Hi, we've been asked for a drive set for a two-axis module: two AC servo motors and a flexible shaft coupling. The customer makes these modules for one big packaging-machine builder, who reopens the supply terms every year and can swap us out then. So both motors must bolt into the mounts that are already there. Plan on 50,000 sets a year. One motor drives a level axis by belt. The other lifts through the coupling and has to hold its load when the power drops.

Each motor is rated 400 W: 1.3 N m all day at 3,000 rpm, 4.5 N m for a few seconds, 6,000 rpm at the top, from a 200 V drive. That's in 40 °C air, bolted to a 250 x 250 x 6 mm aluminium plate. The holding torque is 1.3 N m, released by 24 V. The shaft end must take 245 N across and 98 N along. The mount is a 60 mm square flange with a 50 h7 pilot, four M5 screws on a 70 mm circle, and a plain 14 h6 shaft ending 30 mm ahead of the face. Behind the face we have 110 mm, or 150 mm for the holding motor, and 45 mm from the shaft's axis to the top of the sockets. Keep them under 1.6 and 2.0 kg. The drive needs the angle within two arc minutes over its 5 V serial link, and the turns still counted with the machine off, from its 3.6 V battery. It gets hosed down, so IP65 with the plugs on; the shaft's exit sits in a dry mount. The coupling joins two 14 mm shafts up to 0.2 mm out of line, carries the full 4.5 N m, and fits in 60 mm across by 70 mm long.

We're a small-motor shop with our own winding and assembly. It's bench work with small presses, and nobody can solder deep inside a housing. Both motors should share as much tooling as possible.

---

## What the two axes ask

The belt sets the worst shaft load: 245 N at the shaft's end. The lift sets the holding torque. Hosing, 40 °C air and continuous duty call for a closed motor that sheds its heat through the flange. Both motors share flange, frame, stator, bracket, encoder and cover.

| Choice | Alternative and why it loses | Chosen |
|---|---|---|
| Housing | One cast cup: 1.5° of draft over 60 mm takes 1.6 mm from a wall that is only 2 mm beside the 56 mm stator | Cast flange, extruded frame, cast bracket, four tie screws |
| Room for the brake | A frame 35 mm longer puts the lead joints 37 mm down a 52 mm bore | A separate 35 mm housing, wired on the bench |
| Stator core | A closed ring wound by needle: finished coils stand 0.4 mm apart at the closest, so no needle passes | Twelve hinged segments, wound open and rolled shut |
| Poles | Eight: detents repeat every 15°, and a 7.5° stagger to cancel them costs 3% of torque | Ten: every 6°, a 3° stagger costs 1% |
| Coupling | One disc pack bends but takes no parallel offset | Two packs, 17.2 mm apart |

## Torque inside a 60 mm square

The rotor is 33.0 mm over its band and 40 mm long. At 1.3 N m the shear on its surface is 1.3 / (2 x 34.2 cm³) = 19 kPa, moderate for neodymium magnets. The stator's bore is 33.7 mm, which leaves 0.35 mm of running clearance.

Each of twelve coils has 54 turns of 0.55 mm wire: 12.8 mm² of copper in a 21 mm² coil side, or 61%. At 0.52 N m/A, 2.6 A gives 1.35 N m. For 4.5 N m the estimate is 9.1 A, or 9.3 A with hot magnets. Copper loss is 3 x 2.6² x 1.6 ohms = 32 W cold and about 45 W hot. Epoxy fills the slots and carries that heat to the frame.

At 6,000 rpm each 2.7 g magnet pulls outward with 16 N. Ten in a row load the 0.2 x 20 mm glass band with 160 / 2π = 25 N, about 6 MPa.

## A shaft that takes the belt

The bearing centres lie 5 and 70 mm behind the mounting face. The belt's 245 N, 35 mm ahead of the first, puts 245 x 100 / 65 = 377 N on the front bearing, so that is a 6202; the rear is a 6000. The brake motor's wider span eases both. Bending at the 14.3 mm circlip groove is 245 x 29.5 / 287 mm³ = 25 MPa. The groove's sharp corners can raise that about fivefold, to 125 MPa, still under half of the roughly 280 MPa that C45 endures in rotating bending. The 98 N along adds 98 / 161 mm² = 0.6 MPa.

The front bearing fixes the shaft both ways. Its inner ring sits between collar and circlip, its outer ring between the flange's shoulder and a keeper plate. The bearing is already on the rotor by then, so the keeper is a horseshoe whose 20 mm mouth slides over the 19 mm collar. A wave washer preloads the rear bearing, whose outer ring slides.

## Holding the lift

A bought spring-applied brake sits behind the frame, its disc keyed to a 12 mm neck. Three springs press with 3 x 45 = 135 N on two faces at a mean radius of 14.1 mm. For 1.3 N m the lining must give a friction of 1.3 / (2 x 135 x 0.0141) = 0.34. There is little to spare, and with less friction a full load sinks when the power drops, perhaps onto someone's hands. Before the lift motor ships, its brake must have springs strong enough for 1.3 N m at the lowest friction its maker guarantees, worn and warm, and a coil that still frees the disc at 24 V. Both have to be worked out with the maker, from that friction. If it were 0.25, the springs would have to press with 1.3 / (2 x 0.25 x 0.0141) = 184 N, 37% more than now, and the coil would have to overcome that while hot and across a worn gap. The model doesn't have this change yet: it still has the brake with three 45 N springs and its present coil.

## Angle and turns

A glass code disc is read optically at a radius of 12.5 mm. Its tracks are centred on the hub to 0.003 mm, worth 0.8 arc minutes. The hub's 0.002 mm of radial play on the shaft adds 0.55. A table of the remaining errors is stored on the board at the test stand. A ring magnet on the hub serves the turn counter, the only circuit on the battery.

## Water, leads and earth

A 1 mm O-ring closes each housing joint, squeezed by 25%, or by 17% under the encoder cover. Sockets sit on nitrile gaskets, and on the metal housings these also line the leads' window. Phase leads are AWG24 PTFE, encoder leads AWG30. The encoder's 72 mm lead has slack to plug in before the cover closes. The earth blade is longer than the phase contacts, and its eye has its own screw on bare frame.

## A coupling without play

At about 1° a pack, two packs take 17.2 x tan 1° = 0.30 mm of offset. Each is eight 0.3 mm leaves, bolted alternately to hub and ring. One M5 screw clamps each hub. Even if the jaws pressed with no more than the screw's own force, 4.5 N m at a friction of 0.12 needs 4.5 / (0.12 x 0.014) = 2.7 kN, about 190 MPa in the screw.

## What each piece is made of

| Pieces | Material | Process and what it asks |
|---|---|---|
| Front flange, rear bracket, brake housing | Aluminium A380 | Die-cast with draft; seats and spigots turned |
| Frame | Aluminium 6063-T6 | Extruded, so one section throughout; bored and milled |
| Stator and rotor sheets | Steel M400-50A, 0.5 mm | Progressive dies; half-sheared pegs lock the packs. 8 million stator sheets a year carry the die |
| Insulators, cover, sockets | PBT-GF30 V0 | Moulded with draft; sockets shot round their contacts |
| Encoder carrier | PPS-GF40 | Moulded, bore reamed |
| Slot liners, separators, label | PET | Liners formed hot; the rest die-cut |
| Shafts | Steel C45 | Turned and ground |
| Encoder hub | Aluminium 6061-T6 | Turned; bore and disc seat in one chucking |
| Keeper; balance plates | S355; brass C260 | Stamped |
| Contacts; earth pin | Brass C260 | Cold-headed; stamped and bent |
| Gaskets and grommets | NBR | Die-cut; moulded |
| Coupling hubs and ring | Aluminium 7075-T6 | Turned, drilled; hubs slit by saw |
| Disc leaves; bushes and spacers | Stainless 301; 304 | Stamped; cold-headed |
| Circuit boards | FR4 | Etched |

Bearings, brake, magnets, code disc, optics, seals and screws are bought.

## Building it up on the rotor

1. Wind the opened core, roll it shut, solder the connection board, shrink on the frame and pot.
2. Solder the leads to the loose power socket, fit it, then solder their free ends to the board, 2 mm below the frame's rim.
3. Build and balance the rotor; press on the front bearing, and on the belt motor the rear one too; add circlip, flange and keeper.
4. Lower the stator over the rotor on guide rods, with the shaft gripped against the magnets' pull.
5. On the lift motor, add the brake housing and only then the rear bearing: its 26 mm don't pass the brake's 20.5 mm bore.
6. Add bracket, tie screws, encoder and cover.

Four screws open the cover for service. A potted winding can't be repaired; the stator is replaced whole.

## Check against the brief

- **Mount and shaft end:** met. 60 mm flange, 50 h7, four 5.8 mm holes on 70 mm, 14 h6 ending at 30 mm.
- **Length:** met, 98 of 110 mm and 133 of 150 mm.
- **Height over the sockets:** met, 40.5 mm from the axis, and 41.9 mm at the brake socket, of 45 mm.
- **Mass:** met, 1.4 and 1.8 kg, under 1.6 and 2.0 kg.
- **1.3 and 4.5 N m:** to be tested. The estimate on the given plate is 95 °C at the frame and 115 °C in the winding.
- **6,000 rpm:** to be tested. It needs an estimated 190 of the 200 V, a thin margin. What the drive still gives at its lowest mains has to be worked out first; if that is too little, the coils need fewer turns and more current.
- **Shaft loads:** met in the shaft, with 125 of roughly 280 MPa at the groove; bearing life to be tested.
- **Holding torque and 24 V release:** missed. Below a friction of 0.34 the brake holds less than 1.3 N m; its springs and coil have to be worked out for the lining's lowest friction, then tested.
- **Two arc minutes over the 5 V serial link:** to be tested; centring and play add up to 1.4.
- **Turns on the battery:** to be tested.
- **IP65:** to be tested. Nitrile seals good for 100 °C have only about 5 °C in hand, and that on an estimate. O-rings, gaskets and grommets should change to hydrogenated nitrile, good for about 150 °C; as drawn, gaskets and grommets are still plain nitrile, and no rubber is named for the O-rings. One socket screw's hole breaks through the frame and relies on resin and locking compound. The shaft's exit is an open 0.75 mm gap, which the dry mount allows.
- **Coupling size:** met, 53 x 61 mm in 60 x 70 mm.
- **Coupling torque and 0.2 mm offset:** to be tested.
- **Shared tooling:** met. Of the pieces made in-house or to drawing, only the brake housing, brake socket, brake grommet and shaft differ.
- **No soldering deep in a housing:** met. The deepest joints, the phase leads on their board, lie about 2 mm below the frame's rim.
- **Small presses:** not shown. The force that drives each 20 mm rotor pack onto its knurl, 0.08 mm oversize, has to be worked out against the shop's presses.

design.py (build123d, millimetres) builds the pieces and their assembly, and ends with product, the parts list, where each made piece names the folder of its shop programs. Its other words: bodies: what moves as one, the first standing still; joins: how the copies of a body hold; joints: a tree, each at 0 in the pose drawn; after: joints that move first; loose: taken away before the rest moves; stops: copies that meet at the end of a range; springs: their two ends; order: each copy with the way it comes from, and how far; show: about six seconds of the product at work; stands: false if it is held, hung or bolted down; mounted: what a wall, door or bench holds; beside: lies by the product; in_place: wound, tied or threaded where it sits; yearly: how many are made in a year; spec: the ratings, loads, sizes and flows of such a product; drives: what moves each axis; tools: tool points with their payload; harnesses: wires and cables with their ends, holds and runs, cut to length; tolerances: datums, sizes and fits that matter, by piece. Part 1 of 3:

FILE: design.py
"""Two 400 W AC servo motors of frame size 60, the far one with a holding brake, and a double-disc coupling.

A motor's own frame has z along the shaft, rearward from the mounting face, the sockets at +x and the label at -y.
"""
import math

from build123d import *


# ---------------------------------------------------------------- places on the table
FAR_AT, FAR_TURN = (130, 64), 2
COUPLING_AT, COUPLING_TURN, COUPLING_ROLL = (74, -5), -57, 8
COUPLING_TILT = 20

# ---------------------------------------------------------------- general
EDGE = 0.3  # broken edges and lead-ins
SLIP = 0.04  # play of a spigot, taken off the spigot
MOULD_PLAY = 0.1  # on each side, where a moulded bore fits over something
CAST_DRAFT, CORE_DRAFT, MOULD_DRAFT, CAST_R, CAST_STOCK = 1.5, 3, 1, 1.5, 0.5
PITCH = {2: 0.4, 2.5: 0.45, 3: 0.5, 4: 0.7, 5: 0.8}
CLEAR = {2: 2.4, 2.5: 2.9, 3: 3.4, 5: 5.5}

# ---------------------------------------------------------------- front flange: 60 mm servo flange, pilot 50 h7, 4 x M5 on 70
SQUARE, FLANGE_T, FLANGE_R = 60, 7, 4.5
PILOT_D, PILOT_H = 49.99, 3
BOLT_PCD, BOLT_HOLE, BOLT_SEAT = 70, 5.8, 6  # the corners are stepped down to the screws' seat
SHAFT_HOLE = 16.5
TIE_PCD, TIE_ANGLE, TIE_M, TIE_L = 63, 58.5, 3, 70
CLIP_ROOM_D, CLIP_ROOM_Z = 24, -2  # recess for the circlip
POCKET_R, POCKET_FLOOR, POCKET_RIB, POCKETS = (20.3, 25.7), 3, 5, 6  # coring between hub and spigot

# ---------------------------------------------------------------- housing joints
BORE_D, SPIGOT_H, SPIGOT_BORE = 56, 3, 52
ORING_D, ORING_CORD = 54, 1
GROOVE_D, GROOVE_W, GROOVE_AT = 54.5, 1.3, 1.35  # squeezes the cord by 25%, under the cover by 17%; its middle from the joint face

# ---------------------------------------------------------------- frame
FRAME_L, FLUTE_R, FRAME_EDGE_R = 60, 5, 1.2
FRAME_END = FLANGE_T + FRAME_L
FRAME_BORE = 52  # the stator's shoulder; leaves a wall of 4 for the socket's screws
LABEL_W, LABEL_L, LABEL_R, LABEL_T, LABEL_Z = 24, 28, 1.5, 0.1, 26

# ---------------------------------------------------------------- bearings: bore, outside, width, ball, number of balls
FRONT_BEARING, FRONT_BEARING_Z = (15, 35, 11, 6, 8), -0.5
REAR_BEARING, REAR_BEARING_Z = (10, 26, 8, 4.8, 7), 66
RACE_DEPTH, SHIELD_T = 0.2, 0.4  # share of a ball that lies in each race; seal
SEAT_PLAY, JOURNAL_GRIP = 0.01, 0.005  # H7 seats, k5 journals; C3 bearings keep about 0.01 of clearance
KEEPER_Z = FRONT_BEARING_Z + FRONT_BEARING[2]
FLANGE_END = KEEPER_Z - 0.2  # even the narrowest outer ring of ISO 492 stands proud, so that the keeper clamps it
KEEPER_D, KEEPER_BORE, KEEPER_T, KEEPER_MOUTH, KEEPER_R = 51, 30, 2, 20, 1.5  # a horseshoe that slides in behind the bearing
KEEPER_PCD, KEEPER_M, KEEPER_SCREW_L, KEEPER_THREAD, KEEPER_DRILL = 43, 2.5, 8, 7, 8
CLIP_T, CLIP_GROOVE_D, CLIP_GROOVE_W = 1, 14.3, 1.1  # DIN 471 15 x 1
CLIP_LUG, CLIP_BACK, CLIP_EYE, CLIP_LUG_W, CLIP_GAP = 3.6, 2.2, 1.7, 3.4, 3.3
WAVE_D, WAVE_BORE, WAVE_T, WAVE_H = 25.6, 21.4, 0.3, 1.4  # 2.5 high when free; 40 N of preload
WAVE_PRESS = 0.2  # it is drawn this far into the ring that it presses

# ---------------------------------------------------------------- stator: 12 teeth in star; 0.52 N m/A, 1.6 ohms a phase
# The core is a chain of twelve segments, hinged at the rim. It is opened flat, wound in layers, and rolled shut again.
SLOTS, SHEET_T, SHEETS, STACK_Z = 12, 0.5, 80, 18
STACK_L = SHEETS * SHEET_T
STACK_END = STACK_Z + STACK_L
STATOR_D, STATOR_BORE = BORE_D + 0.09, 33.7  # shrunk into the frame, which presses the segments together; 0.04 tight is left at 100 C
STATOR_TURN = 5  # brings the valley between two coils under the power socket
TOOTH_W, SHOE_BACK, SLOT_FLOOR, SLOT_MOUTH, SLOT_R = 4.2, 17.7, 25, 2.8, 0.25
HINGE_T, HINGE_L, HINGE_RELIEF = 0.55, 1.4, 0.6  # a slot under each hinge spreads its 30 degrees to about 11% of strain
JOINT_CUT = 0.02  # the joints are sheared without a gap, and drawn as hairlines
LOCK_D, LOCK_H, TOOTH_LOCK_R = 1.5, 0.25, 23.5  # half-sheared pegs lock each sheet into the next; a pack's end sheet has holes
LINER_T, LINER_R, LINER_LIPS = 0.25, 0.25, (2, 3.8)  # its lips cover the pole shoe and the yoke
LINER_TRIM = 0.15  # how far its cut edges may stray
SADDLE_T, CHEEK_T = 1, 0.8
INNER_CHEEK, OUTER_CHEEK = (SHOE_BACK - CHEEK_T, SHOE_BACK), (SLOT_FLOOR, FRAME_BORE / 2 - MOULD_PLAY)  # the outer one's back follows the frame's bore
# The insulators are gated on the outer cheek's flank, 9 from the next cheek; the resin buries the vestige
GATE_X, VESTIGE_H, VESTIGE_OUT = SLOT_FLOOR + CHEEK_T / 2, 1.2, 0.5
# 0.61 over the enamel, the turns lie in layers of 11, 10, 11, 10, 8 and 4, 3.3 high; copper fills 61% of a coil's side of 21 mm2
TURNS, COIL_WIRE = 54, 0.55
COIL_R, END_TURN, COIL_GAP = (SHOE_BACK + LINER_T, SLOT_FLOOR - LINER_T), 3.5, 0.2
SEPARATOR_R = (18.7, 25.3)  # film between neighbouring coils of two phases
COIL_TAIL_R, COIL_TAIL_ANGLE, TAIL_HOLE, TAIL_OUT = 23.3, 7.5, 0.8, 0.6
BOARD_T = 1.6
STAR_BOARD_D, STAR_BOARD_BORE, STAR_BOARD_Z, STAR_BOARD_RIM = 49.8, 34, 63.2, 0.4  # it lies on the inner cheeks, inside the outer ones
LEAD_PAD_R, LEAD_PAD_ANGLES = 20, {"U": 75, "V": 90, "W": 105}  # the only bare joints, 3.4 from the bearing boss
LEAD_NOTCH_R, LEAD_NOTCH_W, PAD_WELL = (21, 24.8), 3.4, 3.6  # ways in the resin for the leads and to their pads
LEAD_SKIN = 0.3  # the least resin between the leads' way and the end turns
RESIN_COVER, RESIN_CAP_D, RESIN_LEAD_IN = 0.6, 51, 0.5  # the resin buries the end turns, the board and the coils' joints

# ---------------------------------------------------------------- rotor: ten poles in two staggered rows
POLES, ROWS, STAGGER = 10, 2, 3
CORE_D, CORE_BORE, RIB_W, RIB_H = 27.6, 16, 0.8, 0.6
CORE_LOCK_PCD, CORE_LOCK_ANGLES = 21, (36, 144, 216, 324)
CLOCK_HOLE = 2  # for the press's two pins; half the stagger off a pole, so that the second pack is staggered by turning it over
MAGNET_T, MAGNET_EDGE, MAGNET_ARC, GLUE_LINE = 2.5, 1.6, 32, 0.02
MAGNET_L = STACK_L / ROWS
BAND_T = 0.2  # leaves 0.35 of running clearance
BALANCE_D, BALANCE_T, BALANCE_PCD, BALANCE_HOLE, BALANCE_HOLES = 32, 2, 24, 2.5, 8

# ---------------------------------------------------------------- shaft: 14 h6, plain
SHAFT_D, SHAFT_OUT, SHAFT_STEP_Z, SHAFT_CHAMFER = 13.995, 30, -4, 0.6
CENTRE_D, CENTRE_MOUTH, CENTRE_DEPTH = 2, 4.2, 4
COLLAR_D, KNURL_D, NECK_D = 19, CORE_BORE + 0.08, 12
STUB_D, STUB_Z, STUB_END = 6, 75.5, 81.5
STUB_M, STUB_SCREW_L, STUB_THREAD, STUB_DRILL = 3, 6, 6, 7.5
KEY_W, KEY_L, KEY_DEPTH, KEY_HUB_DEPTH = 4, 10, 2.5, 1.8  # DIN 6885 A 4 x 4 x 10

# ---------------------------------------------------------------- rear bracket, z from its joint face
BRACKET_T, TIE_SEAT, HEAD_ROOM = 8, 4.5, 6.3
DECK_Z, DECK_T, DECK_HOLE = BRACKET_T + SPIGOT_H, 4, 12
BOSS_D, BOSS_Z = 31.4, -2
DECK_PILOT_D, DECK_PILOT_H = 16, 2  # centres the encoder carrier
WAVE_SEAT = REAR_BEARING_Z - FRAME_END + REAR_BEARING[2] + WAVE_H

# ---------------------------------------------------------------- encoder, z from the bracket's deck
ENCODER_Z = FRAME_END + DECK_Z
HUB_D, HUB_Z, HUB_WEB, HUB_FLANGE_D, HUB_FLANGE_T = 10, -1, 1.5, 16, 1
STUB_PLAY, OPTICS_PLAY = 0.004, 0.02  # on the diameter: the hub on its stub; the carrier on its pilot
DISC_PLAY = 0.3  # on the diameter: room to centre the tracks, and for the warm hub to grow inside the glass
DISC_D, DISC_BORE, DISC_T, DISC_Z = 32, 12, 1, 5.5
COUNT_MAGNET_D, COUNT_MAGNET_BORE, COUNT_MAGNET_T = 14, 9, 1  # for the turn counter
TRACK_R = 12.5
CARRIER_D, CARRIER_H, CARRIER_WALL, CARRIER_GAP = 42, 9.3, 1.5, 9  # leaves 0.7 between disc and mask
CARRIER_PCD, CARRIER_POST, CARRIER_M, CARRIER_SCREW_L = 39, 5.8, 2.5, 14
PEG_D, PEG_HOLE, PEG_H, PEG_POST, PEG_ANGLES = 1.96, 2, 2, 3.6, (60, 270)  # two pegs locate the board, one way only
EMITTER_D, EMITTER_H, EMITTER_LENS, EMITTER_PITCH = 4.7, 2.6, 0.8, 2
CUP_D, CUP_H, CUP_SLOT = 6.9, 4, 3.2
DETECTOR, MASK = (5, 6, 1.6), (4, 5, 0.5)
ENCODER_BOARD_D, KEY_HOLE = 46, 4  # a key reaches the hub screw through the board
ENCODER_PLUG_AT, EMITTER_PLUG_AT = (3, 10), (-14, 0)

# ---------------------------------------------------------------- encoder cover, z from its rim
COVER_Z = FRAME_END + BRACKET_T
COVER_L, COVER_BASE, COVER_WALL, COVER_INSET = 23, 11, 2, 0.2
COVER_D, COVER_PAD_W, COVER_EDGE_R = 55.6, 24, 0.6
COVER_SEAT, COVER_M, COVER_SCREW_L = 4.5, 3, 10
COVER_ANGLE = 90 - TIE_ANGLE
LUG_STEP = 0.8  # behind the rim, the corner lugs lie this far under the pads
LUG_CORE_PCD, LUG_CORE_D = 61.6, 2.8
PLINTH_X, PLINTH_Y, PLINTH_Z, PLINTH_R = (27.5, 31), (-23, 4.5), (2, 22.4), 1.5
WEB_X, WEB_Y, WEB_H = (16.5, 28), (-21, -19), 21
WEB_RIB_X, WEB_RIB_H = (23.5, 26.3), 0.7
PLINTH_BACKING = ((-20.5, -11), 20.5)  # y and height: the wall beside the window, with a screw's boss
PLINTH_CORING = 12  # depth from the rim
ROOF_R, ROOM_CORNER_R = COVER_WALL / 2, 1.2  # inside: where the walls meet the roof, and each other
COVER_LAND = 3.4  # depth of the bore that seals
SCREW_RIB_X, SCREW_RIB_W, SOCKET_PILOT, SOCKET_PILOT_DEPTH = 23.8, 4.6, 1.85, 6

# ---------------------------------------------------------------- sockets: x along, y rearward, z outward
SOCKET, SOCKET_R, SOCKET_EDGE_R = (23, 13, 8), 3, 0.6
SHROUD, SHROUD_H, SHROUD_WALL = (11.6, 10), 2.5, 1
SIGNAL_SHROUD_H = 1.2
SIGNAL_ROOM, LEAD_ROOM, SOCKET_ROOM_R, SOCKET_FLOOR = (10, 7), (10, 3.6), 1, (3.8, 6.2)
# Two sunk screws on one diagonal hold a socket for good; the plug screws into two brass inserts on the other
SOCKET_SCREWS, SOCKET_SEAT, SOCKET_HEAD_ROOM = (16.4, 6), 4.3, 4.4
SOCKET_M, SOCKET_SCREW_L, SOCKET_TAPPING = 2, 8, (2.2, 9.5)
SOCKET_THREAD, SOCKET_DRILL = 4.6, 5.3  # blind, but for one in the frame, which the resin shuts from behind and locking compound seals
INSERT_D, INSERT_L, INSERT_DEPTH = 3, 4, 5.5
GASKET_W, GASKET_T, GASKET_SEAT = 1.1, 1.5, 1.15
POWER_AT, SIGNAL_AT = (8.5, 58.8), (-7.5, 15.2)  # y and z on the motor; y and z on the cover
WINDOW, PIN_ROW = (10.6, 4.4), 1.9  # way for the leads
GROMMET_WALL = 0.85
POWER_PINS = {phase: (3.2 * (k - 1), PIN_ROW) for k, phase in enumerate("UVW")}
BRAKE_PINS = {"B1": (-1.5, PIN_ROW), "B2": (1.5, PIN_ROW)}
SIGNAL_PINS = {str(k + 1): (2.8 * (k % 3 - 1), 2.6 * (1 - k // 3)) for k in range(9)}
SIGNAL_SINK = SOCKET_FLOOR[0] - GASKET_SEAT  # these nine lie deeper, so that their cups stand free under the socket
PIN_D, PIN_TAIL, PIN_TIP, PIN_COLLAR = 1, 1.2, 9.6, (1.6, 0.5)  # the collar is moulded into the socket's floor
SOLDER_CUP_D, SOLDER_CUP_BORE, SOLDER_CUP_DEPTH = 1.2, 0.7, 1.8
EARTH_AT, EARTH_W, EARTH_T, EARTH_TIP = (2.2, -2.6), 2.8, 0.8, 10.4  # a 2.8 x 0.8 blade that makes first and breaks last
EARTH_BARB = (4, 1.2)  # moulded into the socket's floor
EARTH_EYE_AT, EARTH_EYE_D, EARTH_EYE_HOLE = (8.3, -10.5), 6.4, 3.2  # on bare metal, where the frame's wall is thick
EARTH_M, EARTH_SCREW_L, EARTH_THREAD, EARTH_DRILL = 3, 6, 5.2, 6
LOCK_WASHER = (6.2, 3.1, 0.8)  # DIN 127 B 3
SOCKET_KEY = (-2, 1, 0.7)  # rib that keys the plug: place, width, height

# ---------------------------------------------------------------- brake housing, z from its joint face
BRAKE_L, BRAKE_DRAFT, BRAKE_ROOM_DRAFT = 35, 0.8, 2  # the far motor is longer by this
BRAKE_WEB, BRAKE_WEB_HOLE, BRAKE_ROOM = (4.5, 9), 22, 53.4
BRAKE_SOCKET_AT, BRAKE_SOCKET_X, BRAKE_PAD = (0, 27), 31.4, (27, 15)  # y and z; the milled seat and its cast pad
# spring-applied holding brake, 1.3 N m, 24 V, 8 W
BRAKE_Z = FRAME_END + BRAKE_WEB[1]
BRAKE_D, BRAKE_H, BRAKE_BORE = 51, 19, 20.5
BRAKE_PCD, BRAKE_M, BRAKE_SCREW_L, BRAKE_SLEEVE, BRAKE_ANGLE, BRAKE_HEAD_Z = 43, 3, 20, 5.5, 60, 15.5
SIDE_PLATE_T, LINING_T, ARMATURE_T, BRAKE_GAP = 2, 2.5, 2.5, 0.15
LINING_D, BRAKE_HUB_D = 36, 19
ARMATURE_Z = SIDE_PLATE_T + LINING_T
YOKE_Z = ARMATURE_Z + ARMATURE_T + BRAKE_GAP
BRAKE_COIL_R, BRAKE_COIL_H = (13.5, 18), 9
SPRING_D, SPRING_WIRE, SPRING_L, SPRINGS = 5, 0.8, 9, 3  # 11.8 long when free; each presses with 45 N

# ---------------------------------------------------------------- coupling: 53 x 61, bores 14 H7
COUPLING_D, COUPLING_BORE, COUPLING_EDGE = 53, 14, 0.5
CLAMP_HUB_L, PACK_GAP, RING_L = 19.5, 4.8, 12.4
RING_BORE = 26
PACK_PCD, PAIR_ANGLE, PACK_M, PACK_SCREW_L, HEAD_HOLE = 43, 12.5, 4, 12, 8.3
PACK_THREAD, PACK_DRILL = 7.1, 8.2
TRIM_R, TRIM_ANGLES, TRIM_DEPTH = 13.5, (9, -33), 9.5  # two holes under the leaves balance the cuts and the clamp screw
CROSS_CUT_Z, CROSS_CUT_W, CROSS_CUT_X, HUB_GROOVE = 6.5, 2, 3.5, 0.3
SLIT_W, SLIT_END, SLIT_SAW = 1.5, 20, 63
CLAMP_X, CLAMP_Z, CLAMP_SEAT, CLAMP_BORE, CLAMP_M, CLAMP_SCREW_L = -18.2, 14, 9.5, 9, 5, 16
CLAMP_THREAD_END = -11.5  # runs out into a head hole
LEAVES, LEAF_T, LEAF_D, LEAF_HOLE = 8, 0.3, 52, 5.5
LEAF_WAIST, LEAF_SCALLOP, LEAF_CORNER = 19.5, 15, 2
# Eight bushes, each with a spacer pressed on, make the leaves a pack; their noses centre it in milled seats of hub and ring
BUSH_D, BUSH_BORE, BUSH_NOSE, BUSH_SEAT = LEAF_HOLE - 0.03, 4.1, 0.9, 1.1
BUSH_FLANGE_T = (PACK_GAP - LEAVES * LEAF_T) / 2
SPACER_D, SPACER_BORE, SPACER_T = 7.5, BUSH_D - 0.07, 2.6
SPACER_Z = PACK_GAP - BUSH_FLANGE_T

# ---------------------------------------------------------------- limits of the fits: under and over the diameter as drawn
SHAFT_LIMITS, PILOT_LIMITS = (-0.006, 0.005), (-0.015, 0.01)  # 14 h6, 50 h7
FRONT_JOURNAL_LIMITS, REAR_JOURNAL_LIMITS = (-0.004, 0.004), (-0.004, 0.002)  # 15 k5, 10 k5
FRONT_SEAT_LIMITS, REAR_SEAT_LIMITS = (-SEAT_PLAY, 0.015), (-SEAT_PLAY, 0.011)  # 35 H7, 26 H7
STATOR_LIMITS = (-0.03, 0.05)  # centred on the shrink fit in the frame's H7 bore
COVER_LAND_LIMITS = (-0.14, 0.12)  # squeezes the cord by 12 to 25%

# ---------------------------------------------------------------- wiring
DRIVE_VOLTS, RATED_AMPS = 200, 2.6
PHASE_WIRES = {"U": "red", "V": "white", "W": "black"}
PHASE_WAY = [(23, 15, 65), (22.5, 45, 67.3), (21, 70, 69.5)]  # radius, angle and z on the stator: the notch, a dab of glue on the resin, a bow to the pads
# the board's plug from pin 1: socket pin, colour, amps
SIGNAL_WIRES = {"+5V": ("3", "red", 0.1), "GND": ("6", "black", 0.1), "DATA+": ("5", "blue", 0.03), "DATA-": ("4", "white", 0.03),
                "BAT": ("2", "orange", 0.00001), "SHIELD": ("9", "grey", 0.01)}
SIGNAL_LOOP, SIGNAL_LOOP_Z = [(-7, 8), (-8.5, 0), (-6, -10), (8, -11), (20, -7.5)], 15  # slack for plugging in before the cover shuts
EMITTER_WAY = (-25, 0, 8)  # round the board's rim to its plug
PHASE_LEAD_L, SIGNAL_LEAD_L, EMITTER_LEAD_L, BRAKE_LEAD_L = (24, 21), 72, 23, (23, 26)
BRAKE_LOOP = [(14, -3), (12.5, 8), (15.5, 14.5), (20, 9), (22.5, 1)]  # outlet, then slack on the yoke, so that the socket is soldered 25 mm off its seat

# ---------------------------------------------------------------- screw heads: diameter, height, key or recess
CAP_HEAD = {2: (3.8, 2, 1.5), 3: (5.5, 3, 2.5), 4: (7, 4, 3), 5: (8.5, 5, 4)}
PAN_HEAD = {2.2: (4.2, 1.8, 2.2), 2.5: (5, 2.1, 2.6)}
SUNK_HEAD = (5.6, 1.55, 1.5)

ON_BASE = (Align.CENTER, Align.CENTER, Align.MIN)


# ================================================================ helpers
def polar(radius, angle):
    return radius * math.cos(math.radians(angle)), radius * math.sin(math.radians(angle))


def hole_circle(pcd, count, start=0):
    return [polar(pcd / 2, start + 360 * k / count) for k in range(count)]


def hole_pairs(*angles):
    """The coupling's bolts stand in pairs about each of these angles."""
    return [polar(PACK_PCD / 2, angle + side * PAIR_ANGLE) for angle in angles for side in (-1, 1)]


def slope(angle):
    return math.tan(math.radians(angle))


def middle(span):
    return (span[0] + span[1]) / 2


def width(span):
    return span[1] - span[0]


def level(z):
    return Plane.XY.offset(z)


def up(*heights):
    return [Pos(0, 0, z) for z in heights]


def on(holes, z=0):
    return [Pos(x, y, z) for x, y in holes]


def around(count, z, start=0):
    return [Pos(0, 0, z) * Rot(0, 0, start + 360 * k / count) for k in range(count)]


def side_plane(x, at):
    """A socket's seat on the +x side."""
    return Plane((x, *at), x_dir=(0, 1, 0), z_dir=(1, 0, 0))


TIE_HOLES = hole_circle(TIE_PCD, 4, TIE_ANGLE)
COVER_HOLES = hole_circle(TIE_PCD, 4, COVER_ANGLE)
LUG_CORES = hole_circle(LUG_CORE_PCD, 4, TIE_ANGLE)
BOLT_HOLES = hole_circle(BOLT_PCD, 4, 45)
KEEPER_HOLES = hole_circle(KEEPER_PCD, 3)
CARRIER_HOLES = hole_circle(CARRIER_PCD, 3)
BRAKE_HOLES = hole_circle(BRAKE_PCD, 3, BRAKE_ANGLE)
SPRING_HOLES = hole_circle(BRAKE_PCD, SPRINGS)
SOCKET_HOLES = [(side * SOCKET_SCREWS[0] / 2, -side * SOCKET_SCREWS[1] / 2) for side in (-1, 1)]
PLUG_HOLES = [(x, -y) for x, y in SOCKET_HOLES]
PEGS = [polar(CARRIER_PCD / 2, angle) for angle in PEG_ANGLES]
TOOTH_LOCKS, CORE_LOCKS = hole_circle(2 * TOOTH_LOCK_R, SLOTS), [polar(CORE_LOCK_PCD / 2, angle) for angle in CORE_LOCK_ANGLES]
CLOCK_HOLES = hole_circle(CORE_LOCK_PCD, 2, STAGGER / 2)
TRIM_HOLES = [polar(TRIM_R, angle) for angle in TRIM_ANGLES]
RING_BOLTS, HUB_BOLTS = hole_pairs(45, 225), hole_pairs(135, 315)


def half_section(points):
    """(radius, z) points, to be revolved about z."""
    with BuildSketch(Plane.XZ) as section:
        Polygon(*points, align=None)
    return section.sketch


def annulus(outside, bore, z=0):
    with BuildSketch(level(z)) as ring:
        Circle(outside / 2)
        Circle(bore / 2, mode=Mode.SUBTRACT)
    return ring.sketch


def circles(places, diameter, z=0):
    with BuildSketch(level(z)) as pattern:
        with Locations(*places):
            Circle(diameter / 2)
    return pattern.sketch


def arc_slot(radius, angles, wide, z=0):
    with BuildSketch(level(z)) as slot:
        with BuildLine(mode=Mode.PRIVATE):
            arc = CenterArc((0, 0), radius, angles[0], width(angles))
        SlotArc(arc, wide)
    return slot.sketch


def flutes(inset=0):
    """Room in each corner for a mounting screw and its key."""
    flute = FLUTE_R + inset
    pitch = BOLT_PCD / math.sqrt(2) + 2 * flute
    with BuildSketch() as corners:
        with GridLocations(pitch, pitch, 2, 2):
            RectangleRounded(4 * flute, 4 * flute, flute)
    return corners.sketch


def body_outline(inset=0, z=0, step=0):
    """The motor's fluted square; step sets its flats back further."""
    side = SQUARE - 2 * (inset + step)
    with BuildSketch(level(z)) as outline:
        Rectangle(side, side)
        add(flutes(inset), mode=Mode.SUBTRACT)
        fillet([v for v in outline.vertices() if max(abs(v.X), abs(v.Y)) > side / 2 - 0.01], FRAME_EDGE_R)
    return outline.sketch


def head_notches(holes, z):
    """Room for a screw head in a lug, open to the side and to the flute."""
    with BuildSketch(level(z)) as notches:
        with Locations(*[(x + math.copysign(HEAD_ROOM / 2, x), y + math.copysign(HEAD_ROOM / 2, y)) for x, y in holes]):
            RectangleRounded(2 * HEAD_ROOM, 2 * HEAD_ROOM, HEAD_ROOM / 2)
    return notches.sketch


def spigot_profile(face, way, grooved=True):
    """A housing spigot with its O-ring groove, from the joint face to the tip."""
    r, near, far = (BORE_D - SLIP) / 2, GROOVE_AT - GROOVE_W / 2, GROOVE_AT + GROOVE_W / 2
    groove = [(r, near), (GROOVE_D / 2, near), (GROOVE_D / 2, far), (r, far)] if grooved else []
    return [(x, face + way * z) for x, z in [(r, 0), *groove, (r, SPIGOT_H - EDGE), (r - EDGE, SPIGOT_H)]]


def recess_profile(face, inner_d):
    """The bore that takes the next housing's spigot, from its mouth inward."""
    r = BORE_D / 2
    return [(r + EDGE, face), (r, face - EDGE), (r, face - SPIGOT_H - EDGE), (inner_d / 2, face - SPIGOT_H - EDGE)]


def to_axis(profile):
    return half_section([(0, profile[0][1]), *profile, (0, profile[-1][1])])


def socket_openings(plane):
    """The window for the leads and the two screw holes under a socket."""
    with BuildPart() as openings:
        with BuildSketch(plane):
            with Locations((0, PIN_ROW)):
                SlotOverall(*WINDOW)
        extrude(amount=-SQUARE / 4)
        for diameter, depth in ((SOCKET_M, SOCKET_THREAD), (SOCKET_M - PITCH[SOCKET_M], SOCKET_DRILL)):
            extrude(plane * circles(SOCKET_HOLES, diameter), amount=-depth)
    return openings.part


# ================================================================ housing
FRONT_SEAT_R, REAR_SEAT_R = (FRONT_BEARING[1] + SEAT_PLAY) / 2, (REAR_BEARING[1] + SEAT_PLAY) / 2
PILOT_PROFILE = [(PILOT_D / 2 - EDGE, -PILOT_H), (PILOT_D / 2, EDGE - PILOT_H), (PILOT_D / 2, 0)]
FLANGE_HUB_PROFILE = [(SPIGOT_BORE / 2 + 1, FLANGE_T + SPIGOT_H), (SPIGOT_BORE / 2 + 0.5, FLANGE_END)]
FLANGE_BORE_PROFILE = [(FRONT_SEAT_R + EDGE, FLANGE_END), (FRONT_SEAT_R, FLANGE_END - EDGE), (FRONT_SEAT_R, FRONT_BEARING_Z),
                       (CLIP_ROOM_D / 2, FRONT_BEARING_Z), (CLIP_ROOM_D / 2, CLIP_ROOM_Z), (SHAFT_HOLE / 2, CLIP_ROOM_Z), (SHAFT_HOLE / 2, -PILOT_H)]
STATOR_SEAT_PROFILE = [(BORE_D / 2 + EDGE, 0), (BORE_D / 2, EDGE), (BORE_D / 2, STACK_END - FLANGE_T), (FRAME_BORE / 2, STACK_END - FLANGE_T)]
BRACKET_BORE_PROFILE = [(REAR_SEAT_R + EDGE, BOSS_Z), (REAR_SEAT_R, BOSS_Z + EDGE), (REAR_SEAT_R, WAVE_SEAT), (DECK_HOLE / 2, WAVE_SEAT),
                        (DECK_HOLE / 2, DECK_Z + DECK_PILOT_H)]
DECK_PILOT_PROFILE = [(DECK_PILOT_D / 2, DECK_Z), (DECK_PILOT_D / 2, DECK_Z + DECK_PILOT_H - EDGE), (DECK_PILOT_D / 2 - EDGE, DECK_Z + DECK_PILOT_H)]
BRAKE_LAND = BRAKE_WEB[1] + SIDE_PLATE_T
BRAKE_SEAT_PROFILE = [(BRAKE_D / 2 + SLIP + EDGE, BRAKE_LAND), (BRAKE_D / 2 + SLIP, BRAKE_LAND - EDGE), (BRAKE_D / 2 + SLIP, BRAKE_WEB[1]),
                      (BRAKE_WEB_HOLE / 2, BRAKE_WEB[1]), (BRAKE_WEB_HOLE / 2, BRAKE_WEB[0])]
BRAKE_ROOM_FOOT = (BRAKE_ROOM / 2 - (BRAKE_L - SPIGOT_H - EDGE - BRAKE_LAND) * slope(BRAKE_ROOM_DRAFT), BRAKE_LAND)


def flange_pockets():
    with BuildPart() as pockets:
        with BuildSketch(level(FLANGE_END + 1)) as mouths:
            Circle(POCKET_R[1])
            Circle(POCKET_R[0], mode=Mode.SUBTRACT)
            with PolarLocations(middle(POCKET_R), POCKETS):
                Rectangle(2 * width(POCKET_R), POCKET_RIB, mode=Mode.SUBTRACT)
            fillet(mouths.vertices(), CAST_R)
        extrude(amount=POCKET_FLOOR - FLANGE_END - 1, taper=CORE_DRAFT)
        fillet(pockets.edges().group_by(Axis.Z)[0], CAST_R / 2)
    return pockets.part


def corner_steps():
    with BuildPart() as steps:
        extrude(level(FLANGE_T) * flutes(), amount=BOLT_SEAT - FLANGE_T, taper=CORE_DRAFT)
    return steps.part


def make_front_flange():
    with BuildPart() as flange:
        with BuildSketch(level(FLANGE_T)):
            RectangleRounded(SQUARE, SQUARE, FLANGE_R)
        extrude(amount=-FLANGE_T, taper=CAST_DRAFT)
        add(corner_steps(), mode=Mode.SUBTRACT)
        revolve(to_axis(PILOT_PROFILE), Axis.Z)
        revolve(to_axis([*spigot_profile(FLANGE_T, 1), *FLANGE_HUB_PROFILE]), Axis.Z)
        add(flange_pockets(), mode=Mode.SUBTRACT)
        revolve(to_axis(FLANGE_BORE_PROFILE), Axis.Z, mode=Mode.SUBTRACT)
        extrude(circles(BOLT_HOLES, BOLT_HOLE), amount=FLANGE_T, mode=Mode.SUBTRACT)
        extrude(circles(TIE_HOLES, TIE_M), amount=FLANGE_T, mode=Mode.SUBTRACT)
        for holes, diameter in ((BOLT_HOLES, BOLT_HOLE), (TIE_HOLES, TIE_M)):
            extrude(circles(holes, diameter + 2 * EDGE), amount=2 * EDGE, taper=45, mode=Mode.SUBTRACT)
        extrude(circles(KEEPER_HOLES, KEEPER_M, FLANGE_END), amount=-KEEPER_THREAD, mode=Mode.SUBTRACT)
        extrude(circles(KEEPER_HOLES, KEEPER_M - PITCH[KEEPER_M], FLANGE_END), amount=-KEEPER_DRILL, mode=Mode.SUBTRACT)
    return flange.part


def make_frame():
    seat = side_plane(SQUARE / 2, (POWER_AT[0], POWER_AT[1] - FLANGE_T))
    with BuildPart() as frame:
        extrude(body_outline(), amount=FRAME_L)
        extrude(circles(TIE_HOLES, CLEAR[TIE_M]), amount=FRAME_L, mode=Mode.SUBTRACT)
        revolve(to_axis([*STATOR_SEAT_PROFILE, *recess_profile(FRAME_L, FRAME_BORE)[::-1]]), Axis.Z, mode=Mode.SUBTRACT)
        add(socket_openings(seat), mode=Mode.SUBTRACT)
        for diameter, depth in ((EARTH_M, EARTH_THREAD), (EARTH_M - PITCH[EARTH_M], EARTH_DRILL)):
            extrude(seat * circles([EARTH_EYE_AT], diameter), amount=-depth, mode=Mode.SUBTRACT)
    return frame.part


def bracket_hollow():
    """The cored ring round the bearing boss, in which the phase leads lie."""
    low, high = -SPIGOT_H - 1, DECK_Z - DECK_T
    lean = (high - low) * slope(CORE_DRAFT)
    with BuildSketch(Plane.XZ) as hollow:
        Polygon((BOSS_D / 2, low), (SPIGOT_BORE / 2, low), (SPIGOT_BORE / 2 - lean, high), (BOSS_D / 2 + lean, high), align=None)
        fillet(hollow.vertices().group_by(Axis.Y)[-1], CAST_R)
    return hollow.sketch


def make_rear_bracket():
    with BuildPart() as bracket:
        extrude(body_outline(), amount=BRACKET_T, taper=CAST_DRAFT)
        extrude(head_notches(TIE_HOLES, BRACKET_T + 1), amount=TIE_SEAT - BRACKET_T - 1, taper=CORE_DRAFT, mode=Mode.SUBTRACT)
        revolve(to_axis([*spigot_profile(0, -1), (BOSS_D / 2 + 1, -SPIGOT_H), (BOSS_D / 2 + 1, BOSS_Z)]), Axis.Z)
        revolve(to_axis([*spigot_profile(BRACKET_T, 1), *DECK_PILOT_PROFILE]), Axis.Z)
        revolve(bracket_hollow(), Axis.Z, mode=Mode.SUBTRACT)
        revolve(to_axis(BRACKET_BORE_PROFILE), Axis.Z, mode=Mode.SUBTRACT)
        extrude(circles(TIE_HOLES, CLEAR[TIE_M]), amount=BRACKET_T, mode=Mode.SUBTRACT)
        extrude(circles(COVER_HOLES, COVER_M), amount=BRACKET_T, mode=Mode.SUBTRACT)
        extrude(circles(CARRIER_HOLES, CARRIER_M), amount=DECK_Z, mode=Mode.SUBTRACT)
    return bracket.part


def brake_housing_hollow():
    """The cored room in front of the web, over the connection board."""
    low, high = -SPIGOT_H - 1, BRAKE_WEB[0]
    with BuildSketch(Plane.XZ) as hollow:
        Polygon((0, low), (SPIGOT_BORE / 2, low), (SPIGOT_BORE / 2 - (high - low) * slope(CORE_DRAFT), high), (0, high), align=None)
        fillet(hollow.vertices().group_by(Axis.Y)[-1].sort_by(Axis.X)[-1], CAST_R)
    return hollow.sketch


def brake_pad():
    """The outline of the socket's pad as cast, at the housing's rear face."""
    with BuildSketch(level(BRAKE_L)) as pad:
        with Locations((BRAKE_SOCKET_X + CAST_STOCK, BRAKE_SOCKET_AT[0])):
            RectangleRounded(3 * CAST_R, BRAKE_PAD[0], CAST_R / 2, align=(Align.MAX, Align.CENTER))
    return pad.sketch


def make_brake_housing():
    seat = side_plane(BRAKE_SOCKET_X, BRAKE_SOCKET_AT)
    with BuildPart() as housing:
        extrude(body_outline(z=BRAKE_L), amount=-BRAKE_L, taper=BRAKE_DRAFT)
        extrude(brake_pad(), amount=-BRAKE_PAD[1], taper=BRAKE_DRAFT)
        revolve(to_axis(spigot_profile(0, -1)), Axis.Z)
        revolve(brake_housing_hollow(), Axis.Z, mode=Mode.SUBTRACT)
        revolve(to_axis([*recess_profile(BRAKE_L, BRAKE_ROOM), BRAKE_ROOM_FOOT, *BRAKE_SEAT_PROFILE]), Axis.Z, mode=Mode.SUBTRACT)
        extrude(circles(TIE_HOLES, CLEAR[TIE_M]), amount=BRAKE_L, mode=Mode.SUBTRACT)
        extrude(circles(BRAKE_HOLES, BRAKE_M), amount=BRAKE_WEB[1], mode=Mode.SUBTRACT)
        with BuildSketch(seat):
            Rectangle(SQUARE, 2 * (BRAKE_L - BRAKE_SOCKET_AT[1]))
        extrude(amount=1, mode=Mode.SUBTRACT)
        add(socket_openings(seat), mode=Mode.SUBTRACT)
    return housing.part


def cover_outline():
    """The cap: round, with a flat pad on each side."""
    side = SQUARE - 2 * COVER_INSET
    with BuildSketch() as outline:
        Circle(COVER_D / 2)
        Rectangle(side, COVER_PAD_W)
        Rectangle(COVER_PAD_W, side)
        fillet(outline.vertices(), FRAME_EDGE_R)
    return outline.sketch


def cover_room(z):
    lean = (z - COVER_LAND) * slope(MOULD_DRAFT)
    wall = COVER_WALL + lean
    with BuildSketch(level(z)) as room:
        Rectangle(SQUARE, COVER_PAD_W - 2 * wall)
        Rectangle(COVER_PAD_W - 2 * wall, SQUARE)
        Circle(BORE_D / 2 - EDGE - lean, mode=Mode.INTERSECT)
        Circle(COVER_D / 2 - wall)
        with Locations((SCREW_RIB_X - lean, SIGNAL_AT[0] + SOCKET_SCREWS[0] / 2)):
            Rectangle(SQUARE, SCREW_RIB_W + 2 * lean, align=(Align.MIN, Align.CENTER), mode=Mode.SUBTRACT)
        fillet(room.vertices(), ROOM_CORNER_R)
    return room.sketch


def cover_inside():
    """The seal land and the room for the encoder."""
    mouth = BORE_D / 2 + MOULD_PLAY
    with BuildPart() as inside:
        revolve(to_axis([(mouth + EDGE, 0), (mouth, EDGE), (mouth - COVER_LAND * slope(MOULD_DRAFT), COVER_LAND)]), Axis.Z)
        loft([cover_room(COVER_LAND), cover_room(COVER_L - COVER_WALL)], ruled=True)
        fillet(inside.faces().sort_by(Axis.Z)[-1].edges(), ROOF_R)
        with BuildSketch(level(COVER_LAND)):  # hollows the plinth's backing
            with Locations((WEB_X[0], WEB_Y[1])):
                Rectangle(SQUARE, -WEB_Y[1] - COVER_PAD_W / 3, align=(Align.MIN, Align.MIN))
            Circle(BORE_D / 2 - MOULD_PLAY, mode=Mode.INTERSECT)
        extrude(amount=PLINTH_BACKING[1] - COVER_WALL - COVER_LAND, taper=MOULD_DRAFT)
    return inside.part


def cover_ports():
    """The window and the two pilot holes under the encoder socket."""
    seat = side_plane(PLINTH_X[1], SIGNAL_AT)
    with BuildPart() as ports:
        with BuildSketch(seat):
            RectangleRounded(*SIGNAL_ROOM, SOCKET_ROOM_R)
        extrude(amount=-SIGNAL_ROOM[0], taper=MOULD_DRAFT)
        with BuildSketch(seat):
            with Locations(*SOCKET_HOLES):
                Circle(SOCKET_PILOT / 2)
        extrude(amount=-SOCKET_PILOT_DEPTH)
    return ports.part


def make_encoder_cover():
    with BuildPart() as cover:
        extrude(cover_outline(), amount=COVER_L, taper=MOULD_DRAFT)
        fillet(cover.faces().sort_by(Axis.Z)[-1].edges(), COVER_EDGE_R)
        extrude(body_outline(COVER_INSET), amount=COVER_SEAT, taper=MOULD_DRAFT)
        extrude(body_outline(2 * COVER_INSET, COVER_SEAT, LUG_STEP), amount=COVER_BASE - COVER_SEAT, taper=MOULD_DRAFT)
        extrude(head_notches(COVER_HOLES, COVER_BASE), amount=COVER_SEAT - COVER_BASE, taper=MOULD_DRAFT, mode=Mode.SUBTRACT)
        # the socket's plinth, with the web and the backing that carry it
        for span, height in [(WEB_Y, WEB_H), PLINTH_BACKING]:
            with BuildSketch():
                with Locations((middle(WEB_X), middle(span))):
                    Rectangle(width(WEB_X), width(span))
            extrude(amount=height, taper=MOULD_DRAFT)
        with BuildSketch():
            with Locations((middle(WEB_RIB_X), middle(WEB_Y) - WEB_RIB_H)):
                Rectangle(width(WEB_RIB_X), width(WEB_Y))
        extrude(amount=WEB_H, taper=MOULD_DRAFT)
        with BuildSketch(side_plane(PLINTH_X[0], (middle(PLINTH_Y), middle(PLINTH_Z)))):
            RectangleRounded(width(PLINTH_Y), width(PLINTH_Z), PLINTH_R)
        extrude(amount=width(PLINTH_X), taper=MOULD_DRAFT)
        fillet(cover.faces().sort_by(Axis.X)[-1].edges(), COVER_EDGE_R)
        add(cover_inside(), mode=Mode.SUBTRACT)
        add(cover_ports(), mode=Mode.SUBTRACT)
        # screw holes, and coring in the lugs that have none
        extrude(circles(COVER_HOLES, CLEAR[COVER_M] + 0.1), amount=COVER_SEAT, taper=MOULD_DRAFT / 2, mode=Mode.SUBTRACT)
        extrude(circles(LUG_CORES[:-1], LUG_CORE_D), amount=COVER_BASE - COVER_WALL, taper=MOULD_DRAFT, mode=Mode.SUBTRACT)
        extrude(circles(TIE_HOLES[-1:], CLEAR[TIE_M] + EDGE), amount=PLINTH_CORING, taper=MOULD_DRAFT, mode=Mode.SUBTRACT)
    return cover.part


def make_label():
    with BuildPart() as label:
        with BuildSketch():
            RectangleRounded(LABEL_W, LABEL_L, LABEL_R)
        extrude(amount=LABEL_T)
    return label.part


def make_bearing_keeper():
    with BuildPart() as keeper:
        with BuildSketch() as flat:
            add(annulus(KEEPER_D, KEEPER_BORE))
            Rectangle(KEEPER_D, KEEPER_MOUTH, align=(Align.MAX, Align.CENTER), mode=Mode.SUBTRACT)
            fillet([v for v in flat.vertices() if v.X < 0], KEEPER_R)
        extrude(amount=KEEPER_T)
        with Locations(*[(x, y, KEEPER_T) for x, y in KEEPER_HOLES]):
            CounterSinkHole(CLEAR[KEEPER_M] / 2, SUNK_HEAD[0] / 2, counter_sink_angle=90)
    return keeper.part


# ================================================================ stator
HALF_SLOT = 180 / SLOTS
HINGE_R = STATOR_D / 2 - HINGE_T - HINGE_RELIEF / 2
SEAM_ANGLE = 180 + HALF_SLOT  # here a notch takes the hinge away: the chain opens there, and fixtures clock the pack by it
HINGES = [place * Pos(HINGE_R, 0) for place in around(SLOTS, 0, SEAM_ANGLE)[1:]]
WOUND_L = STACK_L + 2 * SADDLE_T
RESIN_Z = (STACK_Z - SADDLE_T - END_TURN - RESIN_COVER, STAR_BOARD_Z + BOARD_T + TAIL_OUT + RESIN_COVER)
SEPARATOR_L = STACK_END + SADDLE_T - RESIN_Z[0]  # it stands on the potting tool's floor
COILS = around(SLOTS, STACK_Z + STACK_L / 2)
FLANKS = [Rot(turn, 0, 0) * Pos(0, TOOTH_W / 2) for turn in (0, 180)]
LINERS = [tooth * flank for tooth in COILS for flank in FLANKS]
FRONT_SADDLES, REAR_SADDLES = [tooth * Rot(180, 0, 0) for tooth in around(SLOTS, STACK_Z)], around(SLOTS, STACK_END)
SEPARATORS = around(SLOTS // 2, RESIN_Z[0] + SEPARATOR_L / 2, HALF_SLOT)


def slot_outline():
    """One slot about +x, between two T-shaped teeth."""
    along, across = polar(1, HALF_SLOT)
    flank = [(x * along + TOOTH_W / 2 * across, x * across - TOOTH_W / 2 * along) for x in (SLOT_FLOOR, SHOE_BACK)]
    half = [*flank, (flank[1][0], SLOT_MOUTH / 2), (STATOR_BORE / 2 - 1, SLOT_MOUTH / 2)]
    return [(SLOT_FLOOR / along, 0), *half, *[(x, -y) for x, y in half[::-1]]]


def slotted_ring(outside, bore):
    with BuildSketch() as slot:
        Polygon(*slot_outline(), align=None)
        fillet(slot.vertices().group_by(Axis.X)[-2], SLOT_R)
    with BuildSketch() as ring:
        add(annulus(outside, bore))
        with PolarLocations(0, SLOTS, HALF_SLOT):
            add(slot.sketch, mode=Mode.SUBTRACT)
    return ring.sketch


def stator_outline():
    """Each joint runs from a slot's floor to the relief under its hinge."""
    with BuildSketch() as chain:
        add(slotted_ring(STATOR_D, STATOR_BORE))
        with PolarLocations(HINGE_R, SLOTS, HALF_SLOT):
            Rectangle(HINGE_R - SLOT_FLOOR, JOINT_CUT, align=(Align.MAX, Align.CENTER), mode=Mode.SUBTRACT)
        with Locations(*HINGES):
            SlotOverall(HINGE_L, HINGE_RELIEF, rotation=90, mode=Mode.SUBTRACT)
        with PolarLocations(STATOR_D / 2, 1, SEAM_ANGLE):
            SlotOverall(2 * (HINGE_T + HINGE_RELIEF), HINGE_RELIEF, mode=Mode.SUBTRACT)
    return chain.sketch


def lamination(outline, locks, end=False):
    with BuildPart() as sheet:
        extrude(outline, amount=SHEET_T)
        extrude(circles(locks, LOCK_D), amount=SHEET_T if end else LOCK_H, mode=Mode.SUBTRACT)
        if not end:
            extrude(circles(locks, LOCK_D, SHEET_T), amount=LOCK_H)
    return sheet.part


def make_stator_sheet():
    return lamination(stator_outline(), TOOTH_LOCKS)


def make_stator_end_sheet():
    return lamination(stator_outline(), TOOTH_LOCKS, end=True)


def make_slot_liner(over=0):
    """A channel of film on one flank of a tooth, which is y = 0."""
    web, lean = LINER_T / 2, slope(HALF_SLOT)
    shoe = [(SHOE_BACK + web * math.hypot(1, lean) - y * lean, y) for y in (LINER_LIPS[0] + over, web)]
    yoke = [(SLOT_FLOOR - web, y) for y in (web, LINER_LIPS[1] + over)]
    with BuildPart() as liner:
        with BuildSketch():
            with BuildLine():
                FilletPolyline(*shoe, *yoke, radius=LINER_R + web)
            trace(line_width=LINER_T)
        extrude(amount=WOUND_L / 2 + over, both=True)
    return liner.part


def make_phase_separator():
    with BuildPart() as separator:
        with Locations((middle(SEPARATOR_R), 0)):
            Box(width(SEPARATOR_R), LINER_T, SEPARATOR_L)
    return separator.part


def tooth_insulator(inner_h, outer_h):
    """A saddle on the end of the tooth at +x, with two cheeks that keep the end turns in and a peg in the sheet's lock."""
    with BuildPart() as insulator:
        with Locations((middle((SHOE_BACK, SLOT_FLOOR)), 0)):
            Box(SLOT_FLOOR - SHOE_BACK + CHEEK_T, TOOTH_W, SADDLE_T, align=ON_BASE)
        for span, high in ((INNER_CHEEK, inner_h), (OUTER_CHEEK, outer_h)):
            with BuildSketch():
                with Locations((middle(span), 0)):
                    Rectangle(width(span), TOOTH_W)
                Circle(OUTER_CHEEK[1], mode=Mode.INTERSECT)
            extrude(amount=high, taper=0.6)
        extrude(circles(TOOTH_LOCKS[:1], LOCK_D - MOULD_PLAY), amount=-LOCK_H)
    return insulator.part


def make_front_insulator():
    return tooth_insulator(SADDLE_T + END_TURN, SADDLE_T + END_TURN)


def make_rear_insulator():
    return tooth_insulator(STAR_BOARD_Z - STACK_END, STAR_BOARD_Z + STAR_BOARD_RIM - STACK_END)


def make_coil():
    """The winding of the tooth at +x; z = 0 is the middle of the stack. Toward the bore it has fewer layers, as the slot narrows."""
    core, liner = TOOTH_W / 2 + LINER_T, make_slot_liner()
    full = (core + END_TURN + COIL_GAP) / slope(HALF_SLOT)
    tails = [polar(COIL_TAIL_R, side * COIL_TAIL_ANGLE) for side in (-1, 1)]
    with BuildPart() as coil:
        for x in (COIL_R[0], full, COIL_R[1]):
            build = min(x * slope(HALF_SLOT) - COIL_GAP - core, END_TURN)
            with BuildSketch(Plane.YZ.offset(x)):
                RectangleRounded(2 * (core + build), WOUND_L + 2 * build, build)
        loft(ruled=True)
        Box(STATOR_D, 2 * core, WOUND_L, mode=Mode.SUBTRACT)
        with Locations(*FLANKS):
            add(liner, mode=Mode.SUBTRACT)
        extrude(circles(tails, COIL_WIRE, WOUND_L / 2), amount=STAR_BOARD_Z + BOARD_T + TAIL_OUT - STACK_END - SADDLE_T)
    return coil.part


def star_board_outline():
    with BuildSketch() as outline:
        add(annulus(STAR_BOARD_D, STAR_BOARD_BORE))
        with PolarLocations(LEAD_NOTCH_R[0], 1, HALF_SLOT):
            RectangleRounded(2 * width(LEAD_NOTCH_R), LEAD_NOTCH_W, 1, align=(Align.MIN, Align.CENTER), mode=Mode.SUBTRACT)
    return outline.sketch

def make_connection_board():
    with BuildPart() as board:
        extrude(star_board_outline(), amount=BOARD_T)
        with PolarLocations(COIL_TAIL_R, 2 * SLOTS, COIL_TAIL_ANGLE):
            Hole(TAIL_HOLE / 2)
        with Locations(*[polar(LEAD_PAD_R, angle) for angle in LEAD_PAD_ANGLES.values()]):
            Hole(TAIL_HOLE / 2)
    return board.part


def gate_vestige():
    """What is left of an insulator's gate."""
    with BuildPart() as vestige:
        with Locations((GATE_X, -TOOTH_W / 2)):
            Box(CHEEK_T, 2 * VESTIGE_OUT, VESTIGE_H, align=ON_BASE)
    return vestige.part


def lead_way(seat):
    """The potting tool's two cores for the phase leads: in through the window, and rearward out of the valley between two coils, whose end turns they clear."""
    build = END_TURN + LEAD_SKIN
    with BuildPart() as cores:
        with BuildSketch(seat):
            with Locations((0, PIN_ROW)):
                SlotOverall(WINDOW[0] - 4 * GROMMET_WALL, WINDOW[1] - 2 * GROMMET_WALL)
                RectangleRounded(LEAD_NOTCH_W, WINDOW[1] / 2, EDGE, align=(Align.CENTER, Align.MIN))  # room for the leads' bend
        extrude(amount=LEAD_NOTCH_R[0] - SQUARE / 2)
        with BuildSketch(level(RESIN_Z[1])):
            with PolarLocations(middle(LEAD_NOTCH_R), 1, HALF_SLOT):
                RectangleRounded(width(LEAD_NOTCH_R), LEAD_NOTCH_W, 1)
        extrude(amount=POWER_AT[1] + PIN_ROW - RESIN_Z[1])
        for tooth in COILS[:2]:
            with BuildSketch(Plane(tooth * Plane.YZ.offset(COIL_R[0]).location)):
                RectangleRounded(TOOTH_W + 2 * (LINER_T + build), WOUND_L + 2 * build, build)
            extrude(amount=width(COIL_R) + LEAD_SKIN, mode=Mode.SUBTRACT)
    return cores.part


def make_encapsulation():
    """Resin that fills the slots and buries the winding and the board; it is cast round a mandrel in the stator's bore."""
    front, rear = RESIN_Z
    bore, ledge = STATOR_BORE / 2, FRAME_END - SPIGOT_H - EDGE
    seat = Plane(Rot(0, 0, -STATOR_TURN) * side_plane(SQUARE / 2, POWER_AT).location)
    with BuildPart() as resin:
        revolve(half_section([(bore, front + RESIN_LEAD_IN), (bore + RESIN_LEAD_IN, front), (BORE_D / 2, front), (BORE_D / 2, STACK_Z), (FRAME_BORE / 2, STACK_Z),
                              (FRAME_BORE / 2, ledge), (RESIN_CAP_D / 2, ledge), (RESIN_CAP_D / 2, rear), (bore, rear)]), Axis.Z)
        extrude(level(STACK_Z) * slotted_ring(STATOR_D, STATOR_BORE - EDGE), amount=STACK_L, mode=Mode.SUBTRACT)
        extrude(level(STAR_BOARD_Z) * star_board_outline(), amount=BOARD_T, mode=Mode.SUBTRACT)
        # the potting tool keeps open the leads' way, the well over their pads, and the end of a screw hole
        add(lead_way(seat), mode=Mode.SUBTRACT)
        extrude(arc_slot(LEAD_PAD_R, (LEAD_PAD_ANGLES["U"], LEAD_PAD_ANGLES["W"]), PAD_WELL, rear), amount=-TAIL_OUT - RESIN_COVER, mode=Mode.SUBTRACT)
        extrude(seat * circles(SOCKET_HOLES, SOCKET_M), amount=SOCKET_SEAT - SOCKET_SCREW_L - 2 * EDGE, mode=Mode.SUBTRACT)
        for places, piece in ((FRONT_SADDLES, make_front_insulator()), (REAR_SADDLES, make_rear_insulator()), (LINERS, make_slot_liner(LINER_TRIM)),
                              (COILS, make_coil()), (SEPARATORS, make_phase_separator()), (FRONT_SADDLES + REAR_SADDLES, gate_vestige())):
            with Locations(*places):
                add(piece, mode=Mode.SUBTRACT)
    return resin.part


# ================================================================ rotor
CLIP_Z = FRONT_BEARING_Z - CLIP_GROOVE_W
KNURL_Z = (STACK_Z - BALANCE_T, STACK_END + BALANCE_T + 0.5)


def shaft_steps(extra):
    """Diameter, from z, to z; a brake lengthens the neck by extra."""
    ends = [-SHAFT_OUT, SHAFT_STEP_Z, KEEPER_Z, *KNURL_Z, REAR_BEARING_Z + extra, STUB_Z + extra, STUB_END + extra]
    sizes = [SHAFT_D, FRONT_BEARING[0] + JOURNAL_GRIP, COLLAR_D, KNURL_D, NECK_D - 0.02, REAR_BEARING[0] + JOURNAL_GRIP, STUB_D - STUB_PLAY]
    return list(zip(sizes, ends, ends[1:]))


def shaft_profile(steps):
    """The outline of these steps, with a lead-in on each free edge."""
    points, sizes = [], [0, *[step[0] for step in steps], 0]
    for (d, low, high), before, after in zip(steps, sizes, sizes[2:]):
        lead = EDGE if before else SHAFT_CHAMFER
        points += [(d / 2 - lead, low), (d / 2, low + lead)] if d > before else [(d / 2, low)]
        points += [(d / 2, high - EDGE), (d / 2 - EDGE, high)] if d > after else [(d / 2, high)]
    return points


def make_shaft(extra=0):
    cone = (CENTRE_MOUTH - CENTRE_D) / 2 / slope(30)
    with BuildPart() as shaft:
        revolve(to_axis(shaft_profile(shaft_steps(extra))), Axis.Z)
        extrude(annulus(COLLAR_D, CLIP_GROOVE_D, CLIP_Z), amount=CLIP_GROOVE_W, mode=Mode.SUBTRACT)
        revolve(to_axis([(CENTRE_MOUTH / 2, -SHAFT_OUT), (CENTRE_D / 2, cone - SHAFT_OUT), (CENTRE_D / 2, CENTRE_DEPTH - SHAFT_OUT)]), Axis.Z, mode=Mode.SUBTRACT)
        with Locations((0, 0, STUB_END + extra)):
            CounterSinkHole(STUB_M / 2, CENTRE_MOUTH / 2, STUB_THREAD, counter_sink_angle=60)
            Hole((STUB_M - PITCH[STUB_M]) / 2, STUB_DRILL)
    return shaft.part


KEY_SEAT = Plane((NECK_D / 2 - KEY_DEPTH, 0, BRAKE_Z + KEY_L / 2), x_dir=(0, 0, 1), z_dir=(1, 0, 0))


def make_brake_shaft():
    with BuildPart() as shaft:
        add(make_shaft(BRAKE_L))
        with BuildSketch(KEY_SEAT):
            SlotOverall(KEY_L, KEY_W)
        extrude(amount=KEY_W, mode=Mode.SUBTRACT)
    return shaft.part


def rotor_outline():
    with BuildSketch() as outline:
        add(annulus(CORE_D, CORE_BORE))
        with PolarLocations(CORE_D / 2, POLES, 180 / POLES):  # ribs that space the magnets
            RectangleRounded(2 * RIB_H, RIB_W, SHEET_T / 2)
        add(circles(CLOCK_HOLES, CLOCK_HOLE), mode=Mode.SUBTRACT)
    return outline.sketch


def make_rotor_sheet():
    return lamination(rotor_outline(), CORE_LOCKS)


def make_rotor_end_sheet():
    return lamination(rotor_outline(), CORE_LOCKS, end=True)


def make_magnet():
    inner, half = CORE_D / 2 + GLUE_LINE, MAGNET_ARC / 2
    with BuildPart() as magnet:
        with BuildSketch():
            with BuildLine():
                crown = ThreePointArc(polar(inner + MAGNET_EDGE, -half), (CORE_D / 2 + MAGNET_T, 0), polar(inner + MAGNET_EDGE, half))
                seat = ThreePointArc(polar(inner, half), (inner, 0), polar(inner, -half))
                Line(crown @ 1, seat @ 0)
                Line(seat @ 1, crown @ 0)
            make_face()
        extrude(amount=MAGNET_L, dir=(0, 0, 1))
    return magnet.part


def make_rotor_band():
    bore = CORE_D + 2 * (MAGNET_T + GLUE_LINE)
    with BuildPart() as band:
        extrude(annulus(CORE_D + 2 * (MAGNET_T + BAND_T), bore), amount=STACK_L)
    return band.part


def make_balance_plate():
    with BuildPart() as plate:
        extrude(annulus(BALANCE_D, CORE_BORE), amount=BALANCE_T)
        with PolarLocations(BALANCE_PCD / 2, BALANCE_HOLES):
            Hole(BALANCE_HOLE / 2)
    return plate.part


# ================================================================ encoder
HUB_FLOOR = STUB_END - ENCODER_Z
HUB_FLANGE_Z = (DISC_Z + DISC_T, DISC_Z + DISC_T + HUB_FLANGE_T)
HUB_TOP = HUB_FLANGE_Z[1] + COUNT_MAGNET_T
DISC_SEAT_R, MAGNET_SEAT_R, CARRIER_BORE = (DISC_BORE - DISC_PLAY) / 2, COUNT_MAGNET_BORE / 2 - SLIP, DECK_PILOT_D + OPTICS_PLAY
# the disc lies under the flange, so that its seat and the bore are turned in one chucking
HUB_BACK_PROFILE = [(HUB_D / 2 - EDGE, HUB_Z), (HUB_D / 2, HUB_Z + EDGE), (HUB_D / 2, HUB_FLOOR), (DISC_SEAT_R, DISC_Z - EDGE), (DISC_SEAT_R, HUB_FLANGE_Z[0]),
                    (HUB_FLANGE_D / 2, HUB_FLANGE_Z[0])]
HUB_SEAT_PROFILE = [(MAGNET_SEAT_R - EDGE, HUB_TOP), (MAGNET_SEAT_R, HUB_TOP - EDGE), (MAGNET_SEAT_R, HUB_FLANGE_Z[1]), (HUB_FLANGE_D / 2, HUB_FLANGE_Z[1])]
